Dear design office,

We buy workshop equipment by open tender for the state technical colleges. For the next framework we need a floor track, a robot's seventh axis, with a six-axis arm on its carriage, to load and unload pairs of machine tools. We expect to call off 100 a year. The control cabinet is a separate lot. Our price aim is 45,000 euros for each track with its arm, delivered.

The arm handles 20 kg, gripper included, with its centre of gravity up to 80 mm in front of the tool flange. Its wrist must reach 1.5 m from the arm's upright axis. The carriage needs at least 2.1 m of working travel and must cover 2 m, from rest to rest, in 3 s. If it overruns at full speed, it must stop before it meets anything solid.

The bay is 4.5 m long and 1.4 m wide, and its concrete may be 10 mm out of level. The unit comes in with the arm mounted, through a door 2.0 m high and over a lift rated for 1.6 t. Steel and cast-iron chips and coolant mist settle on everything, and students stand nearby, so guideways and drive must be closed.

Our supply is 380 V three-phase and air at 6 bar. Our grippers have the ISO 9409-1-50-4-M6 pattern. The cabinet's arm cable ends in a 16B heavy-duty plug.

Tender rules ask that motors, reducers and guides can be bought from more than one maker. Colleges lend each other arms, so any arm must fit any carriage without realignment. The arm must also know its position after a two-month summer shutdown.

The maker is a machine builder with a sand foundry close by. Its longest milling table takes about 2 m at one setting, and it can't grind gear teeth.

Kind regards,
Equipment procurement, state technical colleges

**Design reasoning**

**What has to move, and how hard**

I start with the moving mass. Arm, carriage and drive come to about 500 kg. At 1 m/s, 2 m takes 2 s plus the ramps. A rated push of 1,850 N gives 1,850/500 = 3.7 m/s², so the move takes 2 + 1/3.7 = 2.3 s. That settles the speed.

A ball screw is the first candidate for the drive. Over this stroke a 40 mm screw whirls at about 1,000 rpm, and with a 40 mm lead it would need 1,500. So I use a rack of module 2 and a 30-tooth pinion, 200 mm a turn. A 2 kW motor at 3,000 rpm through 10:1 gives exactly 1 m/s. Its 6.4 N m becomes about 59 N m at the pinion, which on a 31.8 mm radius is the 1,850 N.

The length adds up from the travel. I take 2,400 mm of working travel, so that machines needn't stand exactly to plan, and 100 mm of overrun at each end. Carriage and end angles take 718, the folded covers 321 each and the end plates with their frames 20 each: 4,000 mm. A switch trips 10 mm past the travel. After 20 ms of reaction and a stop at 5,000 N, 500 kg has gone another 20 + 50 mm. That is 80 of the 100 mm before the buffers.

**A bed that is stiff, light and millable**

The arm stretched sideways with its load puts about 1,180 N m on the guides. With rails 500 mm apart, one side carries about 4.8 kN. Any sink of that rail is multiplied by 4 at the wrist, which is 2.01 m from the other rail on 0.5 m of gauge.

A solid slab 40 mm thick and 640 wide is simple, but weighs 800 kg and takes the whole unit to about 1.7 t, over the lift's limit. It would also have an eleventh of the stiffness. Two box tubes of 200 x 150 x 8 weigh 320 kg. Between feet 865 mm apart such a beam sinks 4,800 x 865³/(48 x 210,000 x 18.5 million) = 0.017 mm. The tubes are S235 stock, sawn and welded to six cross members, which also suits the price.

The frame is longer than the milling table. So each beam carries two rail pads of 1,680 mm, milled after welding in two stations. They start as 40 mm bar, and 12 mm comes off at the rail seat, enough for a welded frame that has bowed. The rail bears on a 5 mm shoulder cut in the same set-up. The rack hangs on the pad's edge with its teeth down, so chips fall off it, and its back bears on a milled lip. The joint between the two stations is where the rails can be out of line, and it needs checking on every bed.

M20 studs at the feet level the bed. They leave 11 mm to raise a foot above its nominal height with the top nut still full of thread.

**Closing it, and where the drive goes**

Pleated bellows with 60 folds a side cover the rails before and behind the carriage. At the far end of the stroke a fold opens to 49 mm, and its two 32 mm leaves allow 64. Folded sheet covers hide the rack from above and from the side. From below its teeth stay open, since the pinion has to pass there. On the side away from the drive, a 22 mm slot would stay open between the carriage and the side cover, and students could reach in. So a skirt on the carriage's edge hangs 28 mm below the cover's top. The 8 mm left between the two turn a corner before they lead to the rail.

Gearbox and motor are 312 mm long. Standing upright they would rise that far above the deck, into the arm's low sweep. I lay them across the bed in a sheet box beside the carriage. Open below, the box would shed heat best, but hands could reach the drive. So it has a sheet floor 9 mm under the motor, with 46 slots 6 mm wide that let in air through 355 cm². The floor runs to 8 mm from the beam and turns up at both ends. Gussets on the feet would stand in its way, so the feet are plain 20 mm plate. From the flat of the beam to the studs it reaches 68 mm, and under the 4.8 kN it bends 4,800 x 68³/(3 x 210,000 x 160,000) = 0.015 mm, about as much as the beam sinks between two feet. The reducer plate has oversize holes, and a screw draws it up into mesh. Then it is reamed together with the carriage and dowelled. A pump feeds the four blocks and an oiling pinion. The energy chain runs outside the beam, in a tray on the floor. At the near end up to 520 mm of its lower run lies beyond the tray, over the bare floor and its chips. That stays open until the tray is lengthened to carry it.

**The arm, joint by joint**

The links are 800 mm and 765 mm, the latter with a 150 mm offset, on a shoulder 180 mm out. The wrist reaches 180 + 800 + 780 = 1,760 mm.

The tender rule on spares decides the motors. Frameless motors inside the joints would be slimmer, but tie us to one maker. I use housed servos with standard flanges, which stand in the open on J1 to J4.

- J2: the load is 196 N x 1.77 m = 347 N m, and the arm itself adds about 640 by estimate. That is 990 against 1,070 N m from a 3 kW motor and a 161:1 cycloidal reducer, the thinnest margin among the big joints.
- J3: 196 x 0.97 = 190 N m, and about 105 for forearm and wrist, against 400.
- J5: 196 x 0.19 = 37 N m, and about 2 for the hand, against 44. So the 80 mm to the load's centre can't grow much.
- J4 sees the same 39 N m when the wrist is bent, against 80. J6 has 21 N m, which holds the load 107 mm off its axis.
- J1 carries no weight about its axis. Its 630 N m only accelerates.

J1 to J3 have cycloidal reducers with their output bearings built in. The wrist has strain-wave units, which are lighter where each kilogram costs most.

A kilogram at the elbow costs J2 about 8 N m, so the links beyond the shoulder are aluminium. Base and turret hardly swing, so they are ductile iron, which takes screws and stops directly. In the upper arm, steel rings spread the load of the hub screws, whose heads would sink into the alloy.

At 100 a year I sand-cast the large links. Milled from solid, the upper arm would start as a block of 1,027 x 240 x 141 mm, 94 kg of alloy. The price aim rules that out, and dies as well. Draft, cored hollows and 3 mm of stock on machined faces follow from that.

J4's motor sits beside the forearm's axis, so that cables can run through the middle. Two spur gears bridge the gap, and at top speed their teeth run at 13 m/s. Since nobody can grind teeth here, the gears are finish-hobbed in tempered 42CrMo4 and not quenched afterwards. They may be louder than ground ones.

At peak torque the J2 stop takes 2,500 N m/0.165 m = 15 kN on an M20 pin. A crash at full speed puts about 75 kN on it. Its stud shears at 150, but the pin's bending and its thread in the alloy must still be worked out.

**Cables, battery and transport**

The harness rises through J1. J2's reducer has no cable bore, so two hoses loop round shoulder and elbow on the outside. They can be seen and changed, but they can also snag. The arm's supply enters by a 16B socket on the base.

A lithium cell keeps the turn counts of the six arm encoders. It hangs under its own hatch, away from the power contacts. The track's count is kept at its drive, in the cabinet.

For transport the arm folds back, and two bolted struts lock it. They cross joints, so they must come off before the arm runs.

**Building and servicing it**

The bed is welded, milled, levelled and fitted with rails and rack. Carriage and drive follow, then the arm from the base outward, each reducer before its motor except at J6, where the motor goes in first. The floor under the drive, its box, the chain, bellows and struts come last. The arm stands on four M16 screws, with one round and one diamond pin 390 mm apart. The bellows are held by hook-and-loop tape and peel off for service.

**Check against the request**

- Load of 20 kg at 80 mm: held by J3 to J6 on estimated arm masses, but not shown for J2, whose 80 N m to spare are under a tenth. Its moment must be summed from the piece weights, and above 1,070 N m it needs a larger reducer. To be tested, J2 and J5 first.
- Reach of 1.5 m: met, 1.76 m.
- Travel of 2.1 m: met, 2.4 m. 2 m in 3 s: 2.3 s by calculation; to be tested.
- Overrun: 80 of 100 mm by calculation while the drive brakes; to be tested. With its torque off, the motor's brake and the buffers must take 250 J, a case not yet calculated.
- Bay: met, 4,090 mm over the end studs and 1,182 mm from side box to floor plates. Floor 10 mm out: met, 11 mm.
- Door: met, 1.74 m folded.
- Mass under 1.6 t: budgeted at 1,250 kg. The piece weights may bring it to 1,420, which still passes, with 180 kg left for a truck under it; to be weighed.
- Closed guides and drive: missed at the rack. The skirt on the carriage closes the guides, and the floor under the drive and a guard under the pinions close the side box. At the floor's ends 14 mm stay open beside the beam for the switch flags, 230 mm from that guard. But along the rest of the bed the rack's teeth can be reached from below, through the 50 mm between side cover and beam, and the floor's turned-up end passes 8 mm under them. Fingers there would be crushed, so the track may run only behind a fence whose gate stops the drives. That fence isn't part of this design, so the miss stays open: the buyer must be asked whether a fence will do and who supplies it. The motor's temperature over the slotted floor: to be tested at full duty.
- Chips and mist on the arm: not shown; the protection class of its open motors and plugs must be set before release.
- 6 bar, tool pattern and 16B plug: met. 380 V: met for the track and J1 to J3; the motors of J4 to J6 need 220 V from their drives in the cabinet, whose tender must ask for these and their feed.
- More than one maker: met for guides, and for motors of the same flange and shaft and no greater length: the track's has 7 mm left in its box. The reducers' bolt patterns must be checked on each maker's drawing.
- Exchange of arms: pinned for it; to be tested between two tracks.
- Two months without power: to be tested.
- Price: not costed; quotes have to be summed against the 45,000 euros. Stock tube, sand castings and catalogue drives serve it.

design.py (build123d, millimetres) builds the pieces and their assembly, and ends with product, the parts list, where each made piece names the folder of its shop programs. Its other words: bodies: what moves as one, the first standing still; joins: how the copies of a body hold; joints: a tree, each at 0 in the pose drawn; flexible: thin and springy; stops: copies that meet at the end of a range; loops: pins that close a linkage; couples: gears, screws, belts and cables; cables: drawn only; order: each copy with the way it comes from, and how far; show: about six seconds of the product at work; stands: false if it is held, hung or bolted down; mounted: what a wall, door or bench holds; slings: cloth or cord fast to two bodies; carries: the load of its use; yearly: how many are made in a year; spec: the ratings, loads, sizes and flows of such a product; drives: what moves each axis; tools: tool points with their payload; tolerances: datums, sizes and fits that matter, by piece. Part 1 of 5:

FILE: design.py
"""Seventh-axis floor track, closed by bellows, with a 20 kg six-axis arm on its carriage."""
import math
from bisect import bisect
from collections import Counter, defaultdict
from contextlib import contextmanager
from functools import cache
from itertools import accumulate
from typing import NamedTuple

from build123d import *


X, Y, Z = Vector(1, 0, 0), Vector(0, 1, 0), Vector(0, 0, 1)
PITCH = {3: 0.5, 4: 0.7, 5: 0.8, 6: 1, 8: 1.25, 10: 1.5, 12: 1.75, 16: 2, 20: 2.5, 36: 1.5}  # ISO 261 coarse; M36 is fine
CLEARANCE = {3: 3.4, 4: 4.5, 5: 5.5, 6: 6.6, 8: 9, 10: 11, 12: 13.5, 16: 17.5, 20: 22}  # ISO 273 medium
COUNTERBORE = {4: 8, 5: 10, 6: 11, 8: 15, 10: 18, 12: 20, 16: 34}
CAP_HEAD = {3: 5.5, 4: 7, 5: 8.5, 6: 10, 8: 13, 10: 16, 12: 18, 16: 24}  # ISO 4762
BUTTON_HEAD = {4: 7.6, 5: 9.5, 6: 10.5}  # ISO 7380
DRILL_POINT = 140
LEAD_IN, EDGE_BREAK, PLAY, DRAFT, STOCK = 0.5, 0.3, 0.05, 1.5, 3
DOWEL, DRIVE_DOWEL, RACK_DOWEL, HUB_DOWEL, WRIST_DOWEL = (12, 40), (10, 40), (6, 40), (8, 20), (4, 8)  # sizes of ISO 2338; those that only clock are diamond pins

# Bed
BED_L, BED_W, DECK = 4000, 760, 400
END_T, END_Z, CAP_T, CAP_RIM = 15, 135, 20, 10
BEAM_W, BEAM_H, BEAM_WALL, BEAM_R, BEAM_Y, BEAM_Z = 200, 150, 8, 16, 220, 225
BEAM_L = BED_L - 2 * (END_T + CAP_T)
BEAM_TOP, BEAM_BOTTOM, BEAM_SIDE = BEAM_Z + BEAM_H / 2, BEAM_Z - BEAM_H / 2, BEAM_Y + BEAM_W / 2
END_STUD_Y, END_STUD_PITCH, END_STUD_L, END_STUD_OUT = 290, 96, 80, 45
CROSS_W, CROSS_WALL, CROSS_R, CROSS_PITCH, CROSS_COUNT = 100, 6, 12, 700, 6
CROSS_L, CROSS_TOP = 2 * BEAM_Y - BEAM_W, BEAM_Z + CROSS_W / 2
FOOT_X = [340 + 865 * k for k in range(5)]
FOOT_W, FOOT_T, FOOT_IN, FOOT_OUT = 240, 20, 150, 424  # without gussets, so the side box's floor can pass
LEVEL_Y, LEVEL_PITCH, LEVEL_L = 372, 80, 180
FLOOR_L, FLOOR_W, FLOOR_T, ANCHOR_PITCH = 340, 180, 12, 280
COVER_T, COVER_L, COVER_SCREW_Y = 2, 1975, 308
SUPPORT_TOP, SUPPORT_W, SUPPORT_SCREW_Y = 360, 140, 92

# Guides and rack: size 35 profile rails, helical rack of module 2
PAD_L, PAD_IN, PAD_OUT, PAD_LIP, PAD_TOP, RAIL_SEAT, RACK_BACK = 1680, 206, 335, 11, 333, 328, 323
PAD_BAR_T = 40  # leaves 12 of stock on the rail's seat and 11 on the rack's, for a frame that may bow 5
RAIL_Y, RAIL_W, RAIL_H, RAIL_PITCH = 250, 34, 29, 80
BLOCK_W, BLOCK_H, BLOCK_BODY, BLOCK_L, BLOCK_HOLES, BLOCK_SPAN = 100, 48, 80, 112, (62, 82), 480
RACK_L, RACK_W, RACK_PITCH, RACK_HOLE, RACK_DOWEL_PITCH, RACK_COUNT = 1000, 24, 125, 9, 750, 3
RACK_MODULE, HELIX, PINION_TEETH, OILER_TEETH, OILER_X = 2, 19.53, 30, 18, 90
TOOTH_PITCH = 200 / PINION_TEETH
RACK_LINE, RACK_Y = RACK_BACK - RACK_W + RACK_MODULE, -PAD_OUT - RACK_W / 2
PINION_Z, OILER_Z = (RACK_LINE - teeth * TOOTH_PITCH / math.tau for teeth in (PINION_TEETH, OILER_TEETH))

# Carriage
CAR_X, CAR_L, CAR_T, SEAT_CUT, SEAT_APRON, TRAVEL = 1225, 710, 30, 1, 124, 2400
TRIP, OVERTRAVEL = 10, 100  # past the working travel, to the switch and to the buffers: from 1 m/s, 500 kg stop in 20 ms and 50 mm
STROKE = TRAVEL + 2 * OVERTRAVEL
CAR_EDGE, EDGE_Z = -BED_W / 2, DECK - CAR_T / 2
STRIKER, STRIKER_H, STRIKER_X, BUFFER_Y, BUFFER_Z, BUFFER_L, BUFFER_PLATE = 50, 62, 325, 168, 333, 75, 60
BUFFER_X = STROKE / 2 + STRIKER_X + STRIKER / 2 + BUFFER_L
DRIVE_T, DRIVE_NOTCH_Z, DRIVE_SCREW_X, DRIVE_DOWEL_X, ADJUSTER_L, GEARBOX_L = 19, 358, (-80, -52, 52, 80), (-104, 104), 60, 112
SWITCH_X, SWITCH_Z, SWITCH_T, FLAG_T = -160, (226, 250, 274), 4, 10
FLAG_L, FLAG_W, EARTH_Z = 140, 20, 178
FLAG_OUT = TRAVEL / 2 + TRIP + FLAG_L / 2
FLAG_X = [SWITCH_X - FLAG_OUT, SWITCH_X + CAR_X - BED_L / 2, SWITCH_X + FLAG_OUT]  # overtravel, home, overtravel
JUNCTION_X = -260
DISTRIBUTOR, DISTRIBUTOR_AT, OIL_WAY_X = (22, 100, 18), Vector(302, -135, DECK), 262
BOX_OUT, BOX_LAP, BOX_BOTTOM, NOTCH_X, NOTCH_W = -720, 22, 195, 153, 104
BOX_BAR_W, BOX_BAR_H, BOX_BAR_L, BOX_BAR_Y = 20, 15, 150, -628
BOX_FLOOR_IN, FLOOR_END_IN, FLOOR_END_TOP = -328, -334, 291  # clear of the beam, the switch flags and the side cover
VENT, VENT_GRID, VENT_Y = (130, 6), (140, 12, 2, 23), -560
CAR_SKIRT_BOTTOM = 320
BOX_TOP = DECK + COVER_T
BOX_ARM_W, BOX_ARM_T, BOX_ARM_Y = 40, 15, (-540, -310)
PUMP_Y, PUMP_Z, PUMP_D, PUMP_X, PUMP_SEAT, PUMP_BRACKET_T = -600, 405, 94, (315, 425, 535), 354, 5
FOLDS, FOLD_DEPTH, FOLD_WALL, SKIRT_Z, FRAME_T, FRAME_W = 60, 32, 2, 349, 5, 36

# Energy chain and tray
CHAIN_Y, LINKS, LINK_PITCH, LINK_W, LINK_H, CHEEK, PIVOT_D, CHAIN_R, CHAIN_LEAST_R = -495, 34, 80, 130, 64, 10, 24, 175, 150
TRAY_X, TRAY_L, TRAY_W, TRAY_H, TRAY_T, TRAY_BRACKET_X = 700, 3120, 190, 73, 3, (765, 2525)
TRAY_FLOOR = FLOOR_T + TRAY_T
MOVING_PIN, FIXED_PIN = (875, 444), (2180, TRAY_FLOOR + LINK_H / 2 + 2)
HOOD_X, HOOD_L, HOOD_W, HOOD_TOP, HOOD_LIP = -205, 170, 164, 495, 26

# Arm: links, and the angles of its shipping pose
SHOULDER_OUT, SHOULDER_UP, UPPER_ARM, ELBOW_OFFSET, FOREARM, HAND = 180, 540, 800, 150, 765, 110
J2_POSE, J3_POSE, J5_POSE = 46, -69, -67
BASE_PLATE, BASE_PLATE_T, BASE_BOLTS, BASE_R, BASE_H, BASE_WALL, BASE_CEILING = 450, 25, 360, 205, 220, 11, 194
BASE_BORE = 384  # at the underside: the drum's wall starts half as thick as the cast foot plate
PORCH_W, PORCH_Y, PORCH_H, PANEL_Z, PANEL_T, POST_Y = 320, -302, 165, 95, 4, -224  # the connector box and the J1 stop
RING_R, RING_Z, RING_TOP, TURRET_DECK, TOWER_R, TOWER_X = 228, 250, 365, 288, 135, (-66, 82)
J1_FACE, J1_MOTOR_Z, J1_MOTOR_ANGLE, J1_TEETH = 215, 350, -112.5, (32, 108)
J2_FACE, J2_MOTOR_X, J3_FACE, J3_MOTOR_X, SPIGOT = 90, -70, 133, 36, 5
BARREL_R, BARREL_X, ELBOW_SIDE, ELBOW_BOX = 107, 125, 102, (-17, -108, 72, 220)  # box: left, rear, bottom, top
J4_MOTOR_Y, J4_GEAR_Y, J4_FACE, J4_MOTOR_ANGLE, J4_TEETH, NOSE_R = 40, 60, 200, 195, (36, 60), 73
GEAR_MODULE, GEAR_W, BACKLASH = 1.5, 18, 0.1
WRIST_REAR, WRIST_R, FORK_IN, FORK_OUT, FORK_DEPTH, WRIST_COVER = 250, 54, 47, 75, 100, 29
FOREARM_L, FOREARM_D, FOREARM_BORE, FOREARM_FLANGE, FOREARM_LIP, FOREARM_SPIGOT = FOREARM - WRIST_REAR - J4_FACE, 86, 70, 114, 10, 80
J5_FACE, BELT_CENTRES, PULLEY_TEETH, PULLEY_D, MOTOR_PLATE_T = 43, 170, 24, 37, 5  # HTD 5M belt
HAND_W, HAND_REAR, HAND_ROOM, J6_MOTOR_Z, J6_FACE, COLLAR_SPIGOT = 90, -55, 66, 56, 98, 86
WRIST_BEARING = (50, 72, 12)  # 6910
CIRCLIP_D, CIRCLIP_T, CIRCLIP_GROOVE = 47, 2, 2.15  # DIN 471 50 x 2
TUBE_D, TUBE_SEAT, SLEEVE_D, SLEEVE_SEAT_D, SLEEVE_BORE = 55, 58, 30, 32, 25  # the cable tubes of J1 and J4: under the seal, and in the casting
HOSE_D, HOSE_BORE, HOSE_R, GLAND_THREAD, LID_T, LOAD_RING_T = 34.5, 29, 105, 36, 3, 5
STRUT, STRUT_WALL, STRUT_END, STRUT_BOLT, STRUT_RISE, STRUT_BRACKET_T = 30, 2, 15, 12, 34, 5
RANGES = {"J1": (-165, 165), "J2": (-140, 80), "J3": (-80, 160), "J4": (-180, 180), "J5": (-125, 125), "J6": (-360, 360)}
OVERRUN = 2  # from the ends of the ranges of J2 and J3 to their hard stops
STOP_BUMPER, STOP_PAD, ELBOW_BUMPER, WRIST_BUMPER = (32, 28, 20), (30, 25, 8), (20, 23, 12), (16, 19, 6)  # diameter, length, stud
J2_STOP, J3_STOP = (165, 16), (121, 127)  # the bumpers on the upper arm: radius, and angle from its length
ZERO_SLOT, ZERO_PIN = (36, 8, 3), 4


class Servo(NamedTuple):
    """A housed AC servo motor; its flange face is z = 0 and its shaft points up."""
    name: str
    rating: str
    frame: float
    pilot: float
    circle: float
    screw: int
    flange: float
    shaft: float
    shaft_l: float
    key: float
    centre: int
    lengths: tuple  # stator, brake, encoder
    grams: float


SERVO_3000 = Servo("3 kW", "380 V 9.6 N m 3000 rpm", 130, 110, 145, 8, 14, 22, 55, 6, 8, (160, 50, 38), 11500)
SERVO_2000 = Servo("2 kW", "380 V 6.4 N m 3000 rpm", 130, 110, 145, 8, 14, 22, 55, 6, 8, (108, 46, 46), 8800)
SERVO_1500 = Servo("1500 W", "380 V 4.8 N m 3000 rpm", 130, 110, 145, 8, 14, 22, 55, 6, 8, (112, 42, 36), 7600)
SERVO_750 = Servo("750 W", "220 V 2.4 N m 3000 rpm", 100, 95, 115, 8, 12, 19, 40, 6, 6, (94, 38, 30), 4200)
SERVO_400 = Servo("400 W", "220 V 1.27 N m 3000 rpm", 60, 50, 70, 5, 7, 14, 30, 5, 4, (76, 32, 22), 1600)
SERVO_200 = Servo("200 W", "220 V 0.64 N m 3000 rpm", 60, 50, 70, 5, 7, 14, 30, 5, 4, (56, 32, 22), 1200)


class Reducer(NamedTuple):
    """A joint's reducer with its output bearing; the output face is z = 0 and the motor lies above it."""
    axis: str
    kind: str
    ratio: float
    output: float
    pilot: float
    flange: float
    tail: float
    levels: tuple  # nose, flange from, flange to, pilot's end, tail's end
    bore: float
    input: float
    case_bolts: tuple  # thread, count, circle
    output_bolts: tuple  # thread, count, circle, depth
    dowel: tuple  # in the output: size, and place along x
    grams: float


# Reducers. Their outsides are those of their size; the bolt patterns are proposals, to be checked on the maker's drawing
RV_1 = Reducer("J1", "hollow cycloidal reducer size 100C with centre and input gear", 36.75, 176, 200, 250, 170, (12, 30, 52, 65, 72), 60, 74, (10, 16, 233), (12, 9, 140, 20), (HUB_DOWEL, 70), 19500)
RV_2 = Reducer("J2", "cycloidal reducer size 110E", 161, 180, 204, 244, 190, (8, 25, 47, 61, 90), 0, 38, (10, 12, 226), (12, 12, 140, 20), (HUB_DOWEL, 70), 17400)
RV_3 = Reducer("J3", "cycloidal reducer size 40E", 105, 136, 160, 190, 146, (8, 22, 41, 53, 74), 0, 38, (8, 12, 175), (10, 12, 104, 19), (HUB_DOWEL, 52), 9300)
WAVE_4 = Reducer("J4", "sealed hollow strain wave reducer size 32", 50, 112, 120, 142, 96, (3, 20, 35, 43, 48), 36, 64, (5, 12, 132), (6, 8, 100, 12), (WRIST_DOWEL, 50), 3100)
WAVE_5 = Reducer("J5", "strain wave reducer size 20", 80, 60, 70, 90, 64, (4, 18, 28, 30, 32), 0, 26, (4, 8, 81), (6, 8, 36, 12), (WRIST_DOWEL, 26), 900)
WAVE_6 = Reducer("J6", "strain wave reducer size 17", 50, 52, 60, 80, 54, (3, 10, 20, 24, 34), 0, 26, (4, 8, 71), (4, 8, 44, 8), (WRIST_DOWEL, -21), 630)


class Holes(NamedTuple):
    """Like holes, by their mouths; out points out of the metal."""
    kind: str
    d: float
    depth: float
    out: Vector
    at: list
    through: bool = True
    sunk: float = 0
    sunk_d: float = 0


class Seat(NamedTuple):
    """A machined round seat, by the middle of its floor; open_d is what the casting leaves free."""
    out: Vector
    at: tuple
    d: float
    depth: float
    open_d: float = 0
    fit: bool = False


class Flat(NamedTuple):
    """A machined face, by its middle; with a corner radius it is a pocket."""
    out: Vector
    at: tuple
    w: float
    h: float
    depth: float
    r: float = 0


class Island(Flat):
    """A raised face with no room round it: the cutter comes in at one edge and stays over it."""


class Gating(NamedTuple):
    """Where a casting's runner is cut off; it lies on the parting, or under it if its height is negative."""
    pull: Vector
    at: Vector
    outward: Vector
    wide: float
    high: float


def facing(out, at=(0, 0, 0)):
    return Plane(at, x_dir=Y if out.X else X, z_dir=out)


def ring(out, at, circle, count, skip=()):
    """Points of a bolt circle that straddle its axes."""
    return [facing(out, at).from_local_coords(polar(circle / 2, 360 * (k + 0.5) / count)) for k in range(count) if k not in skip]


def grid(out, at, pitch_u, pitch_v=0, count_u=2, count_v=None):
    return [facing(out, at).from_local_coords((u, v)) for u in spaced(pitch_u, count_u) for v in spaced(pitch_v, count_v or 1 + bool(pitch_v))]


def spaced(pitch, count, middle=0):
    return [middle + pitch * (k - (count - 1) / 2) for k in range(count)]


def polar(r, angle):
    return r * math.cos(math.radians(angle)), r * math.sin(math.radians(angle))


def plain(d, depth, out, at, through=True, kind="plain"):
    return Holes(kind, d, depth, out, [Vector(p) for p in at], through)


def reamed(d, depth, out, at, through=True):
    return plain(d, depth, out, at, through, "ream")


def tapped(m, depth, out, at, through=False):
    return plain(m, depth, out, at, through, "tap")


def clear(m, depth, out, at, sunk=0):
    return plain(CLEARANCE[m], depth, out, at)._replace(sunk=sunk, sunk_d=COUNTERBORE[m] if sunk else 0)


def drilled(holes):
    """Diameter and depth of the drill that opens these holes."""
    if holes.kind == "tap":
        return round(holes.d - PITCH[holes.d] + 0.01, 1), holes.depth + (0 if holes.through else 2 * PITCH[holes.d])
    if holes.kind == "ream":
        return holes.d - 0.2, holes.depth + (0 if holes.through else 0.5)
    return holes.d, holes.depth


def motor_taps(servo, out, at, depth, through=False):
    return tapped(servo.screw, depth, out, ring(out, at, servo.circle, 4), through)


def case_ring(unit, out, at):
    """The hollow reducer leaves out four bolts, two at each place where a motor's pinion may stand."""
    return ring(out, at, unit.case_bolts[2], unit.case_bolts[1], (4, 5, 10, 11) if unit is RV_1 else ())


def case_taps(unit, out, at, depth, through=False):
    return tapped(unit.case_bolts[0], depth, out, case_ring(unit, out, at), through)


def output_holes(unit, out, at, depth, sunk=0):
    m, count, circle, _ = unit.output_bolts
    return clear(m, depth, out, ring(out, at, circle, count), sunk)


def dowel_hole(unit, out, at):
    """Clocks a link on a reducer's output"""
    (d, length), x = unit.dowel
    return reamed(d, length / 2, out, [facing(out, at).from_local_coords((x, 0))], False)


def zero_slot(out, at, upright=False):
    """J1 to J3 have one on each side of their seam; a key enters both only at zero"""
    long, wide, deep = ZERO_SLOT
    return Flat(out, at, *((wide, long) if upright else (long, wide)), deep, 3)


def zero_hole(out, at, depth=6, through=False):
    """J4 to J6 have one on each side of their seam; the pins of the setting gauge enter both only at zero"""
    return reamed(ZERO_PIN, depth, out, [at], through)


def stud_taps(bumper, out, at):
    m = bumper[2]
    return tapped(m, math.ceil(1.6 * m + 2 * PITCH[m]), out, at)


# Features that the pieces share


def block(x0, x1, y0, y1, z0, z1, mode=Mode.ADD):
    with Locations(((x0 + x1) / 2, (y0 + y1) / 2, (z0 + z1) / 2)):
        Box(abs(x1 - x0), abs(y1 - y0), abs(z1 - z0), mode=mode)


def outline(points, radius=0):
    with BuildSketch() as sketch:
        Polygon(*points, align=None)
        if radius:
            fillet(sketch.vertices(), radius)
    return sketch.sketch


def oblong(w, h, radius=0, at=(0, 0)):
    with BuildSketch() as sketch, Locations(at):
        RectangleRounded(w, h, radius) if radius else Rectangle(w, h)
    return sketch.sketch


def disc(d, at=(0, 0)):
    with BuildSketch() as sketch, Locations(at):
        Circle(d / 2)
    return sketch.sketch


def hexagon(flats):
    with BuildSketch() as sketch:
        RegularPolygon(flats / 2, 6, major_radius=False)
    return sketch.sketch


def pad(sketch, out, at, amount, taper=0, mode=Mode.ADD):
    extrude(facing(out, at) * sketch, amount, dir=out, taper=taper, mode=mode)


def revolved(profile):
    points = [p for k, p in enumerate(profile) if p != profile[k - 1]]
    return Solid.revolve(Face(Wire.make_polygon([(r, 0, z) for r, z in points])), 360, Axis.Z)


def turned(profile, out=Z, at=(0, 0, 0), mode=Mode.ADD):
    """Revolves a profile of (radius, height)."""
    add(facing(out, at) * revolved(profile), mode=mode)


def annulus(bore, d, z0, z1):
    return [(bore / 2, z0), (d / 2, z0), (d / 2, z1), (bore / 2, z1)]


def machine(*features):
    """Cuts holes, seats and faces."""
    for f in features:
        if isinstance(f, Flat):
            pad(oblong(f.w, f.h, f.r), f.out, f.at, f.depth, mode=Mode.SUBTRACT)
        elif isinstance(f, Seat):
            r, lead = f.d / 2, LEAD_IN * f.fit
            turned([(0, 0), (r, 0), (r, f.depth - lead), (r + lead, f.depth), (0, f.depth)], f.out, f.at, Mode.SUBTRACT)
        else:
            (core, deep), r = drilled(f), f.d / 2
            mouth = [(f.sunk_d / 2, 0), (f.sunk_d / 2, -f.sunk), (r, -f.sunk)] if f.sunk else [(r, 0)]
            point = core / 2 / math.tan(math.radians(DRILL_POINT / 2))
            end = [(0, -f.depth)] if f.through else [(core / 2, -f.depth), (core / 2, -deep), (0, -deep - point)]
            hole = revolved([(0, 0), *mouth, (r, -f.depth), *end])
            add([facing(f.out, p) * hole for p in f.at], mode=Mode.SUBTRACT)


def bend_radius(t):
    return t if t < 3 else t + 1


def folded(path, t, out, length):
    """A strip of sheet, centred along out. The path is one face of its section; the metal lies to its left."""
    points = [Vector(p) for p in path]
    lefts = [Z.cross(b - a).normalized() for a, b in zip(points, points[1:])]
    other = [p + t * n for p, n in zip(points, [lefts[0], *(a + b for a, b in zip(lefts, lefts[1:])), lefts[-1]])]
    with BuildSketch() as section:
        Polygon(*points, *other[::-1], align=None)
        for p, q, a, b in zip(points[1:], other[1:], lefts, lefts[1:]):
            outer, inner = (p, q) if a.cross(b).Z > 0 else (q, p)
            fillet(section.vertices().sort_by_distance(inner)[0], bend_radius(t))
            fillet(section.vertices().sort_by_distance(outer)[0], bend_radius(t) + t)
    pad(section.sketch, out, out * (-length / 2), length)


def brushed(blank, t):
    """Breaks the cut edges of a piece of sheet that is too large for the tumbler."""
    with BuildPart() as piece:
        add(blank)
        flats = Counter(edge for face in piece.faces().filter_by(GeomType.PLANE) for edge in face.edges())
        chamfer([edge for edge in piece.edges() if flats[edge] == 2 and edge.length > 2 * t], EDGE_BREAK)
    return piece.part


def gear_outline(module, teeth, backlash=BACKLASH, helix=0):
    """Involute teeth of 20 degrees, the first on +x."""
    slant = math.cos(math.radians(helix))
    pitch, pressure = module * teeth / 2 / slant, math.atan(math.tan(math.radians(20)) / slant)
    base, root, tip = pitch * math.cos(pressure), pitch - 1.25 * module, pitch + module

    def half(r):
        roll = math.acos(min(base / r, 1))
        return math.degrees(math.pi / 2 / teeth - backlash / 2 / pitch + math.tan(pressure) - pressure - math.tan(roll) + roll)

    edges = []
    for k in range(teeth):
        rise, fall = ([polar(r, 360 * k / teeth + side * half(r)) for r in (root, pitch, tip)] for side in (-1, 1))
        edges += [Edge.make_three_point_arc(*rise), Edge.make_line(rise[2], fall[2]), Edge.make_three_point_arc(*fall[::-1])]
        edges.append(Edge.make_line(fall[0], polar(root, 360 * (k + 1) / teeth - half(root))))
    return Face(Wire(edges))


def keyed_bore(d, key, z0, z1):
    """A bore with its keyway to DIN 6885."""
    turned(annulus(0, d, z0, z1), mode=Mode.SUBTRACT)
    block(0, keyway_top(d, key), -key / 2, key / 2, z0, z1, Mode.SUBTRACT)


def keyway_top(d, key):
    return d / 2 + {5: 2.3, 6: 2.8, 10: 3.3}[key]


def shaft_key(d, key, z0, z1):
    block(0, keyway_top(d, key) - 0.3, 0.02 - key / 2, key / 2 - 0.02, z0, z1)


def flowing_section(x, y0, y1, z0, z1, n, mid, slope):
    """A section across x: n = 2 is an ellipse and 6 nearly square; both halves lean in from the parting at mid."""
    y, half, edges = (y0 + y1) / 2, (y1 - y0) / 2, []
    for high in (z1 - mid, z0 - mid):
        lean = min(slope * abs(high), 0.6 * half)
        turns = [k * math.pi / 400 for k in range(401)]
        rise = [abs(math.sin(t)) ** (2 / n) if 0 < k < 400 else 0 for k, t in enumerate(turns)]
        fine = [(x, y + (half - lean * r) * math.copysign(abs(math.cos(t)) ** (2 / n), math.cos(t)), mid + high * r) for t, r in zip(turns, rise)]
        run = [0, *accumulate(math.dist(a, b) for a, b in zip(fine, fine[1:]))]
        spots = [(bisect(run, s := run[-1] * k / 12) - 1, s) for k in range(1, 12)]
        inner = [Vector(fine[i]) + (Vector(fine[i + 1]) - Vector(fine[i])) * ((s - run[i]) / (run[i + 1] - run[i])) for i, s in spots]
        ways = [Vector(0, -lean, way * high).normalized() * (run[-1] / 12) for way in (1, -1)]
        edges.append(Edge.make_spline([Vector(fine[0]), *inner, Vector(fine[-1])], ways, parameters=list(range(13)), scale=False))
    return Wire(edges)


def barrel_end(row, depth, mid):
    """Rows that close a link round a joint's axis."""
    x, y0, y1, z0, z1, n = row
    shares = (0.12, 0.2, 0.3, 0.4, 0.5, 0.6, 0.7, 0.8, 0.87, 0.93, 0.97, 0.99)
    return [(x + depth * math.sqrt(1 - f * f), y0 * f, y1 * f, *(mid + (z - mid) * (1 - 1.3 * (1 - f) ** 4) for z in (z0, z1)), n) for f in shares]


def evenly(rows, count):
    """Rows at even steps, on curves through the given ones that never overshoot them."""
    steps = [math.hypot(b[0] - a[0], max(abs(v - u) for u, v in zip(a[1:5], b[1:5]))) for a, b in zip(rows, rows[1:])]
    rates = [[(v - u) / h for u, v in zip(a, b)] for a, b, h in zip(rows, rows[1:], steps)]
    slopes = [rates[0], *([2 * p * q / (p + q) if p * q > 0 else 0 for p, q in zip(a, b)] for a, b in zip(rates, rates[1:])), rates[-1]]
    for i in range(count):
        s, k = i * sum(steps) / (count - 1), 0
        while k < len(steps) - 1 and s > steps[k]:
            s, k = s - steps[k], k + 1
        t, h = s / steps[k], steps[k]
        yield [(1 + 2 * t) * (1 - t) ** 2 * a + t * (1 - t) ** 2 * h * p + t * t * (3 - 2 * t) * b + t * t * (t - 1) * h * q for a, b, p, q in zip(rows[k], rows[k + 1], slopes[k], slopes[k + 1])]


def flowing(rows, mid, count):
    """A drafted loft along x through rows of (x, y0, y1, z0, z1, n)."""
    rows = list(evenly(rows, count))
    near = [(rows[max(k - 1, 0)], rows[min(k + 1, count - 1)]) for k in range(count)]
    steep = [min(math.hypot(1, max(abs(b[1] - a[1]), abs(b[2] - a[2])) / (b[0] - a[0])), 4) for a, b in near]
    return Solid.make_loft([flowing_section(*row, mid, math.tan(math.radians(DRAFT)) * s) for row, s in zip(rows, steep)])


# The welded bed. Its rail pads, side covers and bellows supports have their origin on the floor, under the middle of their length.

BEAM_CUTS = [tapped(6, BEAM_WALL, -Y, [p for x, z in zip(FLAG_X, SWITCH_Z) for p in grid(-Y, (x, -BEAM_W / 2, z - BEAM_Z), 40)], True)]
CHAIN_END_SCREWS, SUPPLY_X = (50, 50), FIXED_PIN[0] + 108  # behind the pivot, and across
BED_EARTH = tapped(6, BEAM_WALL, -Y, [(SUPPLY_X - BED_L / 2, -BEAM_W / 2, EARTH_Z - BEAM_Z)], True)


def make_beam():
    """Both beams take the switch flags, so the drive can stand on either side; the holes also vent the weldment."""
    with BuildPart() as beam:
        with BuildSketch(Plane.YZ):
            RectangleRounded(BEAM_W, BEAM_H, BEAM_R)
            RectangleRounded(BEAM_W - 2 * BEAM_WALL, BEAM_H - 2 * BEAM_WALL, BEAM_R - BEAM_WALL, mode=Mode.SUBTRACT)
        extrude(amount=BEAM_L / 2, both=True)
        machine(*BEAM_CUTS, BED_EARTH)
    return beam.part


CROSS_CUTS = [tapped(6, CROSS_WALL, Z, grid(Z, (0, 0, CROSS_W / 2), 0, 2 * SUPPORT_SCREW_Y, 1), True)]


def make_cross_member():
    with BuildPart() as member:
        with BuildSketch(Plane.XZ):
            RectangleRounded(CROSS_W, CROSS_W, CROSS_R)
            RectangleRounded(CROSS_W - 2 * CROSS_WALL, CROSS_W - 2 * CROSS_WALL, CROSS_R - CROSS_WALL, mode=Mode.SUBTRACT)
        extrude(amount=CROSS_L / 2, both=True)
        machine(*CROSS_CUTS)
    return member.part


CAP_CUTS = [tapped(20, CAP_T, Z, grid(Z, (END_STUD_Y - BEAM_Y, 0, CAP_T), 0, END_STUD_PITCH, 1), True)]


def make_beam_cap():
    with BuildPart() as cap:
        with BuildSketch():
            RectangleRounded(BEAM_W + 2 * CAP_RIM, BEAM_H + 2 * CAP_RIM, BEAM_R)
        extrude(amount=CAP_T)
        machine(*CAP_CUTS)
    return cap.part


def make_foot():
    with BuildPart() as foot:
        with BuildSketch(), Locations((0, (FOOT_IN + FOOT_OUT) / 2 - LEVEL_Y)):
            RectangleRounded(FOOT_W, FOOT_OUT - FOOT_IN, 5)
        extrude(amount=FOOT_T)
        machine(clear(20, FOOT_T, Z, grid(Z, (0, 0, FOOT_T), LEVEL_PITCH)))
    return foot.part


FLOOR_STUDS = tapped(20, FLOOR_T, Z, grid(Z, (0, 0, FLOOR_T), LEVEL_PITCH), True)
FLOOR_ANCHORS = clear(16, FLOOR_T, Z, grid(Z, (0, 0, FLOOR_T), ANCHOR_PITCH))


def floor_plate_blank():
    with BuildPart() as plate:
        with BuildSketch():
            RectangleRounded(FLOOR_L, FLOOR_W, 6)
        extrude(amount=FLOOR_T)
        machine(FLOOR_STUDS, FLOOR_ANCHORS)
    return plate.part


def make_floor_plate():
    return brushed(floor_plate_blank(), FLOOR_T)


COVER_SCREW_X = spaced(720, 3)
RACK_SCREW_X = spaced(RACK_PITCH, RACK_COUNT * RACK_L // RACK_PITCH)
RACK_DOWEL_X = [x for middle in spaced(RACK_L, RACK_COUNT) for x in spaced(RACK_DOWEL_PITCH, 2, middle)]
PAD_SHOULDER = RAIL_Y - RAIL_W / 2
PAD_PLUGS = plain(9, PAD_TOP - BEAM_TOP, Z, grid(Z, (0, -PAD_IN - 13, PAD_TOP), 300, 0, 6))._replace(sunk=5, sunk_d=16)  # plug welds
PAD_TAPS = [
    tapped(8, 16, Z, grid(Z, (0, -RAIL_Y, RAIL_SEAT), RAIL_PITCH, 0, PAD_L // RAIL_PITCH)),
    tapped(6, 12, Z, [(x, -COVER_SCREW_Y, RAIL_SEAT) for x in COVER_SCREW_X]),
]


def rack_fixings(half):
    """Rack screws and dowels in the edge of the pad on the near (-1) or the far (1) half of the bed."""
    taps, dowels = ([(x - half * PAD_L / 2, -PAD_OUT, RACK_BACK - RACK_HOLE) for x in places if x * half > 0] for places in (RACK_SCREW_X, RACK_DOWEL_X))
    return tapped(6, 16, -Y, taps), reamed(RACK_DOWEL[0], RACK_DOWEL[1] - RACK_W, -Y, dowels, False)


def make_rail_pad():  # the frame passes under the gantry in two stations, one for each length of pad
    with BuildPart() as strip:
        section = [(-PAD_IN, BEAM_TOP), (-PAD_IN, PAD_TOP), (-PAD_SHOULDER, PAD_TOP), (-PAD_SHOULDER, RAIL_SEAT), (-PAD_OUT - PAD_LIP, RAIL_SEAT), (-PAD_OUT - PAD_LIP, BEAM_TOP)]
        pad(outline(section), X, X * -PAD_L / 2, PAD_L)
        machine(PAD_PLUGS, *PAD_TAPS)
    return strip.part


def rack_pad(half):
    """The rack's side lies on the pad's edge, and its back against the lip above."""
    with BuildPart() as strip:
        add(make_rail_pad())
        block(-PAD_L / 2, PAD_L / 2, -PAD_OUT - PAD_LIP, -PAD_OUT, BEAM_TOP, RACK_BACK, Mode.SUBTRACT)
        machine(*rack_fixings(half))
    return strip.part


def make_near_rack_pad():
    return rack_pad(-1)


def make_far_rack_pad():
    return rack_pad(1)


BUFFER_TAP = tapped(10, CAP_T, Z, [(0, 0, CAP_T)], True)


def make_buffer_bracket():
    with BuildPart() as bracket:
        with BuildSketch(), Locations((0, BEAM_TOP + BUFFER_PLATE / 2 - BUFFER_Z)):
            Rectangle(BUFFER_PLATE - 10, BUFFER_PLATE)
        extrude(amount=CAP_T)
        machine(BUFFER_TAP)
    return bracket.part


FRAME_SCREWS = [(side * (BED_W / 2 - FRAME_W / 2), z) for side in (-1, 1) for z in (SKIRT_Z + 10, DECK - 12)]
END_STUDS = clear(20, END_T, -X, grid(X, (0, 0, BEAM_Z), 2 * END_STUD_Y, END_STUD_PITCH))
END_SCREWS = clear(5, END_T, -X, [(0, y, z) for y, z in FRAME_SCREWS])
FRAME_TAPS = tapped(5, FRAME_T, -X, END_SCREWS.at, True)


def end_plate_blank():
    with BuildPart() as plate:
        with BuildSketch(Plane.YZ), Locations((0, (END_Z + DECK) / 2)):
            RectangleRounded(BED_W, DECK - END_Z, 3)
        extrude(amount=END_T)
        machine(END_STUDS, END_SCREWS)
    return plate.part


def make_end_plate():
    return brushed(end_plate_blank(), END_T)


def arch(inset, width):
    """The section of a bellows: a roof with two skirts."""
    y, z = BED_W / 2 - inset, DECK - inset
    return [(-y, SKIRT_Z), (width - y, SKIRT_Z), (width - y, z - width), (y - width, z - width), (y - width, SKIRT_Z), (y, SKIRT_Z), (y, z), (-y, z)]


def bellows_frame_blank():
    with BuildPart() as frame:
        pad(outline(arch(0, FRAME_W)), X, (0, 0, 0), FRAME_T)
        machine(FRAME_TAPS)
    return frame.part


def make_bellows_frame():
    return brushed(bellows_frame_blank(), FRAME_T)


COVER_SHIFT = (COVER_L - PAD_L) / 2 + 1


def cover_holes(half):
    return clear(6, COVER_T, Z, [(x - half * COVER_SHIFT, -COVER_SCREW_Y, RAIL_SEAT + COVER_T) for x in COVER_SCREW_X])


def side_cover_blank():
    """Hides the rack, and carries the skirt of the bellows. It has the holes for either half of the bed."""
    under = SKIRT_Z - 1 - COVER_T
    with BuildPart() as cover:
        folded([(-370, 296), (-370, under), (-328, under), (-328, RAIL_SEAT), (9 - COVER_SCREW_Y, RAIL_SEAT)], COVER_T, X, COVER_L)
        machine(cover_holes(-1), cover_holes(1))
    return cover.part


def make_side_cover():
    return brushed(side_cover_blank(), COVER_T)


CROSS_X = spaced(CROSS_PITCH, CROSS_COUNT)
SUPPORT_HOLES = clear(6, COVER_T, Z, [(x - COVER_L / 2 - 1, y, CROSS_TOP + COVER_T) for x in CROSS_X if x > 0 for y in (-SUPPORT_SCREW_Y, SUPPORT_SCREW_Y)])


def make_bellows_support():
    lip, side, under = SUPPORT_SCREW_Y + 13, SUPPORT_W / 2, SUPPORT_TOP - COVER_T
    with BuildPart() as support:
        folded([(-lip, CROSS_TOP), (-side, CROSS_TOP), (-side, under), (side, under), (side, CROSS_TOP), (lip, CROSS_TOP)], COVER_T, X, COVER_L)
        machine(SUPPORT_HOLES)
    return support.part


FLAG_HOLES = clear(6, FLAG_T, Z, grid(Z, (0, 0, FLAG_T), 40), 6.5)


def make_switch_flag():
    with BuildPart() as flag:
        with BuildSketch():
            Rectangle(FLAG_L, FLAG_W)
        extrude(amount=FLAG_T)
        machine(FLAG_HOLES)
    return flag.part


TRAY_SIDE = CHAIN_Y - TRAY_W / 2
TRAY_BRACKET_HOLES = clear(6, TRAY_T, -Y, grid(Y, (0, -TRAY_T, 50), 60))
TRAY_ANCHOR = clear(12, TRAY_T, Z, [(0, -80, TRAY_T)])
TRAY_SIDE_HOLES = clear(6, TRAY_T, Y, [(x - TRAY_X + p.X, TRAY_T - TRAY_W / 2, p.Z) for x in TRAY_BRACKET_X for p in TRAY_BRACKET_HOLES.at])
TRAY_FLOOR_HOLES = clear(6, TRAY_T, -Z, [p for x in (FIXED_PIN[0] + CHAIN_END_SCREWS[0], SUPPLY_X) for p in grid(Z, (x - TRAY_X, 0, FLOOR_T), 0, CHAIN_END_SCREWS[1], 1)])


def chain_tray_blank():
    side, top = TRAY_W / 2, FLOOR_T + TRAY_H
    with BuildPart() as tray:
        folded([(-side, top), (-side, FLOOR_T), (side, FLOOR_T), (side, top)], TRAY_T, X, 2 * TRAY_L)
        split(bisect_by=Plane.YZ)
        machine(TRAY_SIDE_HOLES, TRAY_FLOOR_HOLES)
    return tray.part


def make_chain_tray():
    return brushed(chain_tray_blank(), TRAY_T)


def make_tray_bracket():
    with BuildPart() as bracket:
        folded([(-125, 0), (0, 0), (0, 72)], TRAY_T, X, 130)
        machine(TRAY_BRACKET_HOLES, TRAY_ANCHOR)
    return bracket.part


# The carriage. Its pieces have their origin on the floor, under the arm's first axis.

ARM_SEAT, BLOCK_SEAT = DECK - SEAT_CUT, RAIL_SEAT + BLOCK_H
BLOCK_PLACES = grid(Z, (0, 0, RAIL_SEAT), BLOCK_SPAN, 2 * RAIL_Y)
STRIKER_PLACES = grid(Z, (0, 0, DECK - CAR_T), 2 * STRIKER_X, 2 * BUFFER_Y)
STRIKER_TAPS = tapped(10, 20, Z, grid(Z, (8, 0, 0), 0, 26, 1))
DOWELS = [(side * 195, 135) for side in (-1, 1)]
ANGLE_SCREWS = grid(Z, (CAR_L / 2 - 18, 0, DECK), 0, 300, 1, 3)
BOX_SCREWS = grid(Z, (0, CAR_EDGE + BOX_LAP / 2, DECK), 135, 0, 5)
SWITCH_SCREW_X, JUNCTION_SCREW_X, ADJUSTER_SCREW_X = spaced(26, 2, SWITCH_X), spaced(80, 2, JUNCTION_X), spaced(38, 2)
DISTRIBUTOR_HOLES = clear(6, DISTRIBUTOR[2], Z, grid(Z, Z * DISTRIBUTOR[2], 0, 84, 1))
OIL_OUTLETS = grid(X, (-18, 0, 12), 13, 0, 5)
OIL_WAYS = plain(8, CAR_T, Z, [(OIL_WAY_X, DISTRIBUTOR_AT.Y + p.Y, DECK) for p in OIL_OUTLETS])
CAR_BLOCK_HOLES = clear(10, CAR_T, Z, [p for b in BLOCK_PLACES for p in grid(Z, (b.X, b.Y, DECK), *BLOCK_HOLES)], 12)
CAR_STRIKER_HOLES = clear(10, CAR_T, Z, [(s.X + math.copysign(1, s.X) * p.X, s.Y + p.Y, DECK) for s in STRIKER_PLACES for p in STRIKER_TAPS.at], 11)
BOX_ARM_X, BOX_ARM_Z = spaced(CAR_L - 2 * COVER_T - BOX_ARM_W, 2), DECK - CAR_T - BOX_ARM_T / 2
BOX_ARM_TAPS = [
    tapped(8, BOX_ARM_T, Z, [(0, y, DECK - CAR_T) for y in (-365, -322)], True),
    *(tapped(6, 13, out, grid(out, (out.X * BOX_ARM_W / 2, -462, BOX_ARM_Z), 64, 0, 3)) for out in (-X, X)),
]
CAR_ARM_HOLES = clear(8, CAR_T, Z, [(x, p.Y, DECK) for x in BOX_ARM_X for p in BOX_ARM_TAPS[0].at], 9)
CAR_LIFTING_HOLES = plain(9, CAR_T, Z, grid(Z, (0, 0, DECK), 560, 670))  # for clamps and lifting pins
CAR_DOWELS = reamed(DOWEL[0], DOWEL[1] / 2, Z, [(x, y, ARM_SEAT) for x, y in DOWELS], False)
CAR_CUTS = [
    *(Flat(-Z, (0, y, BLOCK_SEAT), CAR_L + 60, BLOCK_W + 2, BLOCK_SEAT - DECK + CAR_T) for y in (-RAIL_Y - 1, RAIL_Y)),  # the blocks on the rack's side bear on their seat's inner edge
    Flat(Z, (0, -SEAT_APRON / 2, ARM_SEAT), BASE_PLATE + 6, BASE_PLATE + 6 + SEAT_APRON, SEAT_CUT, 20),
    CAR_BLOCK_HOLES,
    CAR_STRIKER_HOLES,
    CAR_ARM_HOLES,
    tapped(16, CAR_T - SEAT_CUT, Z, grid(Z, (0, 0, ARM_SEAT), BASE_BOLTS, BASE_BOLTS), True),
    CAR_DOWELS,
    tapped(6, 12, Z, [*ANGLE_SCREWS, *((-p.X, p.Y, p.Z) for p in ANGLE_SCREWS), *BOX_SCREWS]),
    tapped(6, 14, Z, [DISTRIBUTOR_AT + Y * p.Y for p in DISTRIBUTOR_HOLES.at]),
    OIL_WAYS,
]
CAR_EDGE_TAPS = [
    tapped(m, depth, -Y, [(x, CAR_EDGE, EDGE_Z) for x in places])
    for m, depth, places in ((12, 26, DRIVE_SCREW_X), (8, 18, ADJUSTER_SCREW_X), (6, 16, SWITCH_SCREW_X + JUNCTION_SCREW_X))
]
CAR_EDGE_DOWELS = reamed(DRIVE_DOWEL[0], DRIVE_DOWEL[1] - DRIVE_T, -Y, [(x, CAR_EDGE, EDGE_Z) for x in DRIVE_DOWEL_X], False)
CAR_SKIRT_TAPS = tapped(6, 12, Y, [(x, -CAR_EDGE, EDGE_Z) for x in spaced(310, 3)])


def make_carriage_plate():
    with BuildPart() as plate:
        with BuildSketch(Plane.XY.offset(DECK - CAR_T)):
            Rectangle(CAR_L, BED_W)
        extrude(amount=CAR_T)
        machine(*CAR_CUTS, CAR_LIFTING_HOLES, *CAR_EDGE_TAPS, CAR_EDGE_DOWELS, CAR_SKIRT_TAPS)
    return plate.part


def make_striker():
    with BuildPart() as striker:
        Box(STRIKER, STRIKER, STRIKER_H, align=(Align.CENTER, Align.CENTER, Align.MAX))
        machine(STRIKER_TAPS)
    return striker.part


def make_box_arm():  # carries an end wall of the side box
    with BuildPart() as arm:
        block(-BOX_ARM_W / 2, BOX_ARM_W / 2, *BOX_ARM_Y, *spaced(BOX_ARM_T, 2, BOX_ARM_Z))
        machine(*BOX_ARM_TAPS)
    return arm.part


ANGLE_FACE = CAR_L / 2 + bend_radius(COVER_T) + COVER_T
ANGLE_HOLES = clear(6, COVER_T, Z, [p + Z * COVER_T for p in ANGLE_SCREWS])


def bellows_angle_blank():
    """Ties a bellows to the end of the carriage."""
    with BuildPart() as angle:
        folded([(CAR_L / 2 - 30, -BOX_TOP), (ANGLE_FACE, -BOX_TOP), (ANGLE_FACE, -SKIRT_Z)], COVER_T, Y, BED_W)
        block(0, ANGLE_FACE, FRAME_W - BED_W / 2, BED_W / 2 - FRAME_W, SKIRT_Z, DECK - FRAME_W + 2, Mode.SUBTRACT)
        machine(ANGLE_HOLES)
    return angle.part


def make_bellows_angle():
    return brushed(bellows_angle_blank(), COVER_T)


CAR_SKIRT_HOLES = clear(6, COVER_T, Y, [p + Y * COVER_T for p in CAR_SKIRT_TAPS.at])


def carriage_skirt_blank():
    """Closes the slot over the side cover, on the side away from the drive."""
    with BuildPart() as skirt:
        block(-CAR_L / 2, CAR_L / 2, -CAR_EDGE, COVER_T - CAR_EDGE, CAR_SKIRT_BOTTOM, DECK - 2)
        machine(CAR_SKIRT_HOLES)
    return skirt.part


def make_carriage_skirt():
    return brushed(carriage_skirt_blank(), COVER_T)


DRIVE_Y = CAR_EDGE - DRIVE_T
GEARBOX_PILOT, GEARBOX_CIRCLE, GEARBOX_SHAFT, GEARBOX_SHAFT_L = 110, 130, 32, 48
DRIVE_SLOTS = plain(14, DRIVE_T, -Y, [(x, DRIVE_Y, EDGE_Z) for x in DRIVE_SCREW_X])  # oversize, to set the mesh
DRIVE_DOWELS = reamed(DRIVE_DOWEL[0], DRIVE_T, -Y, [(x, DRIVE_Y, EDGE_Z) for x in DRIVE_DOWEL_X])  # reamed with the carriage, once the mesh is set
DRIVE_BOLTS = clear(8, DRIVE_T, Y, ring(Y, (0, CAR_EDGE, PINION_Z), GEARBOX_CIRCLE, 4), 9)
DRIVE_BORE = Seat(-Y, (0, CAR_EDGE + 1, PINION_Z), GEARBOX_PILOT, DRIVE_T + 1, GEARBOX_PILOT - 4, True)
DRIVE_W, GUARD_W, GUARD_Z = 240, 66, (228, 294)
GUARD_HOLES = [clear(6, COVER_T, out, [out * (DRIVE_W / 2 + COVER_T) + (0, CAR_EDGE - DRIVE_T / 2, z) for z in (266, 285)]) for out in (-X, X)]
DRIVE_FLOOR_TAPS = tapped(6, 12, -Z, grid(Z, (0, CAR_EDGE - DRIVE_T / 2, BOX_BOTTOM), 90))
DRIVE_TAPS = [
    DRIVE_FLOOR_TAPS,
    tapped(10, DRIVE_T, Y, [(OILER_X, CAR_EDGE, OILER_Z)], True),
    tapped(8, 18, Z, [(0, CAR_EDGE - DRIVE_T / 2, DRIVE_NOTCH_Z)]),
    *(tapped(6, 13, h.out, [p - h.out * COVER_T for p in h.at]) for h in GUARD_HOLES),
]


def reducer_plate_blank(stock=0):
    side, top, bottom, notch = DRIVE_W / 2, DECK - 2, BOX_BOTTOM, ADJUSTER_L / 2 + 4
    corners = [(-side, top), (-side, 255), (-65, bottom), (65, bottom), (side, 255), (side, top), (notch, top), (notch, DRIVE_NOTCH_Z), (-notch, DRIVE_NOTCH_Z), (-notch, top)]
    with BuildPart() as plate:
        with BuildSketch(Plane.XZ.offset(-CAR_EDGE - stock)):
            add(outline(corners, 4))
            with Locations((0, PINION_Z)):
                Circle(DRIVE_BORE.open_d / 2, mode=Mode.SUBTRACT)
        extrude(amount=DRIVE_T + 2 * stock)
    return plate.part


def make_reducer_plate():
    with BuildPart() as plate:
        add(reducer_plate_blank())
        machine(DRIVE_BORE, DRIVE_SLOTS, DRIVE_DOWELS, DRIVE_BOLTS, *DRIVE_TAPS)
    return plate.part


def make_pinion_guard():  # keeps fingers out and oil in
    side, (bottom, top) = DRIVE_W / 2 + COVER_T, GUARD_Z
    with BuildPart() as guard:
        folded([(side, -top), (side, -bottom), (-side, -bottom), (-side, -top)], COVER_T, Y, -2 * DRIVE_Y)
        split(bisect_by=Plane.XZ.offset(-DRIVE_Y - GUARD_W))
        block(-100, 100, DRIVE_Y, CAR_EDGE + 1, bottom, top, Mode.SUBTRACT)
        machine(*GUARD_HOLES)
    return guard.part


ADJUSTER_H = 25
ADJUSTER_BOLTS = clear(8, DRIVE_T, -Y, [(x, DRIVE_Y, EDGE_Z) for x in ADJUSTER_SCREW_X])
ADJUSTER_DRAW = clear(8, ADJUSTER_H, Z, [(0, CAR_EDGE - DRIVE_T / 2, EDGE_Z + ADJUSTER_H / 2)], 9)


def make_adjusting_block():  # its screw draws the pinion up into mesh
    with BuildPart() as adjuster:
        with Locations((0, CAR_EDGE - DRIVE_T / 2, EDGE_Z)):
            Box(ADJUSTER_L, DRIVE_T, ADJUSTER_H)
        machine(ADJUSTER_BOLTS, ADJUSTER_DRAW)
    return adjuster.part


SWITCH_BRACKET_HOLES = clear(6, SWITCH_T, -Y, [(x, CAR_EDGE - SWITCH_T, EDGE_Z) for x in SWITCH_SCREW_X])


def make_switch_bracket():
    top, bottom = DECK - 3, SWITCH_Z[0] - 16
    with BuildPart() as bracket:
        with BuildSketch(Plane.XZ.offset(-CAR_EDGE)):
            with Locations((SWITCH_X, (top + bottom) / 2)):
                RectangleRounded(50, top - bottom, 5)
            with Locations([(SWITCH_X, z) for z in SWITCH_Z]):
                Circle(6.25, mode=Mode.SUBTRACT)
        extrude(amount=SWITCH_T)
        machine(SWITCH_BRACKET_HOLES)
    return bracket.part


BOX_HOLES = clear(6, COVER_T, Z, [p + Z * COVER_T for p in BOX_SCREWS])
BOX_CHAIN_HOLES = clear(6, COVER_T, -Z, grid(Z, (MOVING_PIN[0] - CAR_X + CHAIN_END_SCREWS[0], CHAIN_Y, DECK), 0, CHAIN_END_SCREWS[1], 1))
BOX_HOOD_HOLES = clear(6, COVER_T, -Z, grid(Z, (HOOD_X, CHAIN_Y, DECK), HOOD_L - 50, HOOD_W + HOOD_LIP + 6))
BOX_PUMP_HOLES = clear(6, COVER_T, -X, grid(X, (CAR_L / 2 - COVER_T, PUMP_Y, PUMP_SEAT - 80), 50, 100))
BOX_ARM_HOLES = [clear(6, COVER_T, h.out, [p + X * x + h.out * COVER_T for p in h.at]) for x, h in zip(BOX_ARM_X, BOX_ARM_TAPS[1:])]
BOX_BAR_X = spaced(CAR_L - 2 * COVER_T - BOX_BAR_W, 2)
BOX_BAR_TAPS = [
    tapped(6, BOX_BAR_W, X, grid(X, (BOX_BAR_W / 2, BOX_BAR_Y, BOX_BOTTOM + BOX_BAR_H / 2), 110), True),
    tapped(6, BOX_BAR_H, -Z, grid(Z, (0, BOX_BAR_Y, BOX_BOTTOM), 0, 60, 1), True),
]
BOX_BAR_HOLES = [clear(6, COVER_T, out, [(x + out.X * (BOX_BAR_W / 2 + COVER_T), p.Y, p.Z) for p in BOX_BAR_TAPS[0].at]) for x, out in zip(BOX_BAR_X, (-X, X))]
BOX_FLOOR_HOLES = [
    clear(6, COVER_T, -Z, [p - Z * COVER_T for p in DRIVE_FLOOR_TAPS.at]),
    clear(6, COVER_T, -Z, [(x, p.Y, p.Z - COVER_T) for x in BOX_BAR_X for p in BOX_BAR_TAPS[1].at]),
]
CABLE_WAY, CABLE_WAY_AT = (60, 110, 15), (HOOD_X + 45, CHAIN_Y, DECK)
GROMMET_AT, GROMMET_D = (-CAR_L / 2, -420, 335), 20


def side_box_blank():
    """Covers the track's drive; the motor's air comes through the floor. Its two upright corners are welded shut, and drawn open"""
    side, back, bend = CAR_L / 2, CAR_EDGE - 3, bend_radius(COVER_T) + COVER_T
    with BuildPart() as box:
        folded([(-side, -BOX_BOTTOM), (-side, -BOX_TOP), (side, -BOX_TOP), (side, -BOX_BOTTOM)], COVER_T, Y, -2 * (BOX_OUT + bend))
        split(bisect_by=Plane.XZ.offset(-back))
        folded([(back, BOX_TOP), (BOX_OUT, BOX_TOP), (BOX_OUT, BOX_BOTTOM)], COVER_T, X, CAR_L - 2 * bend)
        block(35 - side, side - 35, back, CAR_EDGE + BOX_LAP, DECK, BOX_TOP)
        block(NOTCH_X, side, PUMP_Y - NOTCH_W / 2, PUMP_Y + NOTCH_W / 2, PUMP_SEAT, BOX_TOP, Mode.SUBTRACT)
        pad(oblong(*CABLE_WAY), Z, CABLE_WAY_AT, COVER_T, mode=Mode.SUBTRACT)
        machine(BOX_HOLES, BOX_CHAIN_HOLES, BOX_HOOD_HOLES, BOX_PUMP_HOLES, *BOX_ARM_HOLES, *BOX_BAR_HOLES, plain(GROMMET_D, COVER_T, -X, [GROMMET_AT]))
    return box.part


def make_side_box():
    return brushed(side_box_blank(), COVER_T)


def make_box_bar():  # ties the floor to an end wall of the side box
    with BuildPart() as bar:
        block(-BOX_BAR_W / 2, BOX_BAR_W / 2, *spaced(BOX_BAR_L, 2, BOX_BAR_Y), BOX_BOTTOM, BOX_BOTTOM + BOX_BAR_H)
        machine(*BOX_BAR_TAPS)
    return bar.part


def make_box_floor():
    """Keeps hands off the drive and lets air in. Its ends turn up between the side box and the beam"""
    side, under = CAR_L / 2, BOX_BOTTOM - COVER_T
    flat = side - bend_radius(COVER_T) - COVER_T - 1
    with BuildSketch() as vents, GridLocations(*VENT_GRID):
        SlotOverall(*VENT)
    with BuildPart() as floor:
        folded([(side, -FLOOR_END_TOP), (side, -under), (-side, -under), (-side, -FLOOR_END_TOP)], COVER_T, Y, -2 * (BOX_OUT + COVER_T + 1))
        split(bisect_by=Plane.XZ.offset(-BOX_FLOOR_IN))
        for way in (-1, 1):
            for start, end in ((BOX_OUT, CAR_EDGE - 1), (FLOOR_END_IN, BOX_FLOOR_IN + 1)):
                block(way * flat, way * (side + 1), start, end, under - 1, DECK, Mode.SUBTRACT)
        pad(vents.sketch, Z, (0, VENT_Y, under), COVER_T, mode=Mode.SUBTRACT)
        machine(*BOX_FLOOR_HOLES)
    return floor.part


HOOD_HOLES = clear(6, COVER_T, Z, [p + Z * 2 * COVER_T for p in BOX_HOOD_HOLES.at])


def make_chain_hood():
    side, lip = HOOD_W / 2 - COVER_T, HOOD_W / 2 + HOOD_LIP
    path = [(-lip, BOX_TOP), (-side, BOX_TOP), (-side, HOOD_TOP - COVER_T), (side, HOOD_TOP - COVER_T), (side, BOX_TOP), (lip, BOX_TOP)]
    with BuildPart() as hood:
        folded(path, COVER_T, X, HOOD_L)
        machine(HOOD_HOLES._replace(at=[p - (HOOD_X, CHAIN_Y, 0) for p in HOOD_HOLES.at]))
    return hood.part


PUMP_WALL_HOLES = clear(6, PUMP_BRACKET_T, X, [p + X * (COVER_T + PUMP_BRACKET_T) for p in BOX_PUMP_HOLES.at])

PUMP_FOOT_HOLES = clear(6, PUMP_BRACKET_T, -Z, grid(Z, (CAR_L / 2 + 42, PUMP_Y, PUMP_SEAT - PUMP_BRACKET_T), 0, 36, 1))


def make_pump_bracket():
    side = CAR_L / 2
    with BuildPart() as bracket:
        folded([(side, 142 - PUMP_SEAT), (side, -PUMP_SEAT), (side + 62, -PUMP_SEAT)], PUMP_BRACKET_T, Y, 76)
        machine(*(h._replace(at=[p - Y * PUMP_Y for p in h.at]) for h in (PUMP_WALL_HOLES, PUMP_FOOT_HOLES)))
    return bracket.part


# The arm. Base and turret have their origin on the first axis, at the base's underside.

STRUT_BRACKET_HOLES = clear(6, STRUT_BRACKET_T, Z, [(x, 0, STRUT_BRACKET_T) for x in (-42, -18)])
BASE_STRUT, TURRET_STRUT, WRIST_STRUT = Vector(112, -272, PORCH_H - 2), Vector(0, SHOULDER_OUT, SHOULDER_UP + TOWER_R - 2), Vector(0, -185, 2 - WRIST_R)
PANEL_SCREWS = grid(Y, (0, PORCH_Y, PANEL_Z), 142, 108, 3)
BASE_BOLT_HOLES = clear(16, BASE_PLATE_T, Z, grid(Z, (0, 0, BASE_PLATE_T), BASE_BOLTS, BASE_BOLTS), 1)
BASE_OUTPUT_HOLES = output_holes(RV_1, -Z, (0, 0, BASE_CEILING), J1_FACE - BASE_CEILING)
BASE_HUB_DOWEL = dowel_hole(RV_1, Z, Z * J1_FACE)
BASE_EARTH = tapped(6, 12, -Z, [(0, -47, BASE_CEILING)])
SUMP_D, SUMP_FLOOR = 96, J1_FACE - 2  # under the J1 reducer, round the cable tube
J1_GREASE_OUTLET = tapped(6, SUMP_FLOOR - BASE_CEILING, -Z, [(30, -30, BASE_CEILING)], True)  # takes a drain hose once the connector panel is off
HATCH_AT, HATCH, WELL, WELL_WALL = Vector(-96, -250, PORCH_H - 2), (100, 68), (82, 50, 32), 7  # the battery's well is walled off from the power contacts
HATCH_HOLES = clear(4, LID_T, Z, grid(Z, Z * LID_T, HATCH[0] - 12, HATCH[1] - 12))
WELL_OUTLET = plain(8, WELL_WALL, Z, [HATCH_AT + (28, 12, -WELL[2])])


def strut_taps(out, at, depth, through=False):
    return tapped(6, depth, out, [at + X * p.X for p in STRUT_BRACKET_HOLES.at], through)


BASE_CUTS = [
    Flat(-Z, (0, 0, 0), BASE_PLATE + 20, BASE_PLATE + 20, STOCK),
    Seat(-Z, (0, 0, BASE_CEILING), 180, STOCK, TUBE_SEAT - 2 * STOCK),
    BASE_OUTPUT_HOLES,
    BASE_EARTH,
    J1_GREASE_OUTLET,
    reamed(12, BASE_PLATE_T, -Z, [(x, y, 0) for x, y in DOWELS]),
    Flat(Z, (0, -25, BASE_H), 2 * BASE_R, 2 * BASE_R + 60, STOCK),
    Seat(Z, (0, 0, J1_FACE), RV_1.output, BASE_H - J1_FACE, TUBE_SEAT - 2 * STOCK, True),
    Seat(Z, (0, 0, SUMP_FLOOR), SUMP_D, J1_FACE - SUMP_FLOOR, TUBE_SEAT - 2 * STOCK),
    Seat(Z, (0, 0, BASE_CEILING - STOCK - 1), TUBE_SEAT, SUMP_FLOOR - BASE_CEILING + STOCK + 1, TUBE_SEAT - 2 * STOCK, True),
    Flat(Z, BASE_STRUT - X * 16, 90, 46, 2, 9),
    BASE_BOLT_HOLES,
    strut_taps(Z, BASE_STRUT, BASE_WALL - 2, True),
    stud_taps(STOP_BUMPER, Z, [(0, POST_Y, BASE_H)]),
    BASE_HUB_DOWEL,
    zero_slot(Z, (BASE_R - 10, 0, BASE_H - ZERO_SLOT[2])),
    Flat(Z, HATCH_AT, HATCH[0] + 4, HATCH[1] + 4, 2, 9),
    tapped(4, 9, Z, [HATCH_AT + (p.X, p.Y, 0) for p in HATCH_HOLES.at]),
    WELL_OUTLET,
]
PORCH_TAPS = tapped(5, BASE_WALL, -Y, PANEL_SCREWS, True)
BASE_CLAMP_HOLES = plain(9, BASE_PLATE_T + STOCK, Z, grid(Z, (0, 0, BASE_PLATE_T), 416, 210))  # for the fixture's screws
BASE_GATE = Gating(Z, Vector(BASE_PLATE / 2 + 0.5, 0, BASE_PLATE_T), X, 34, -18)
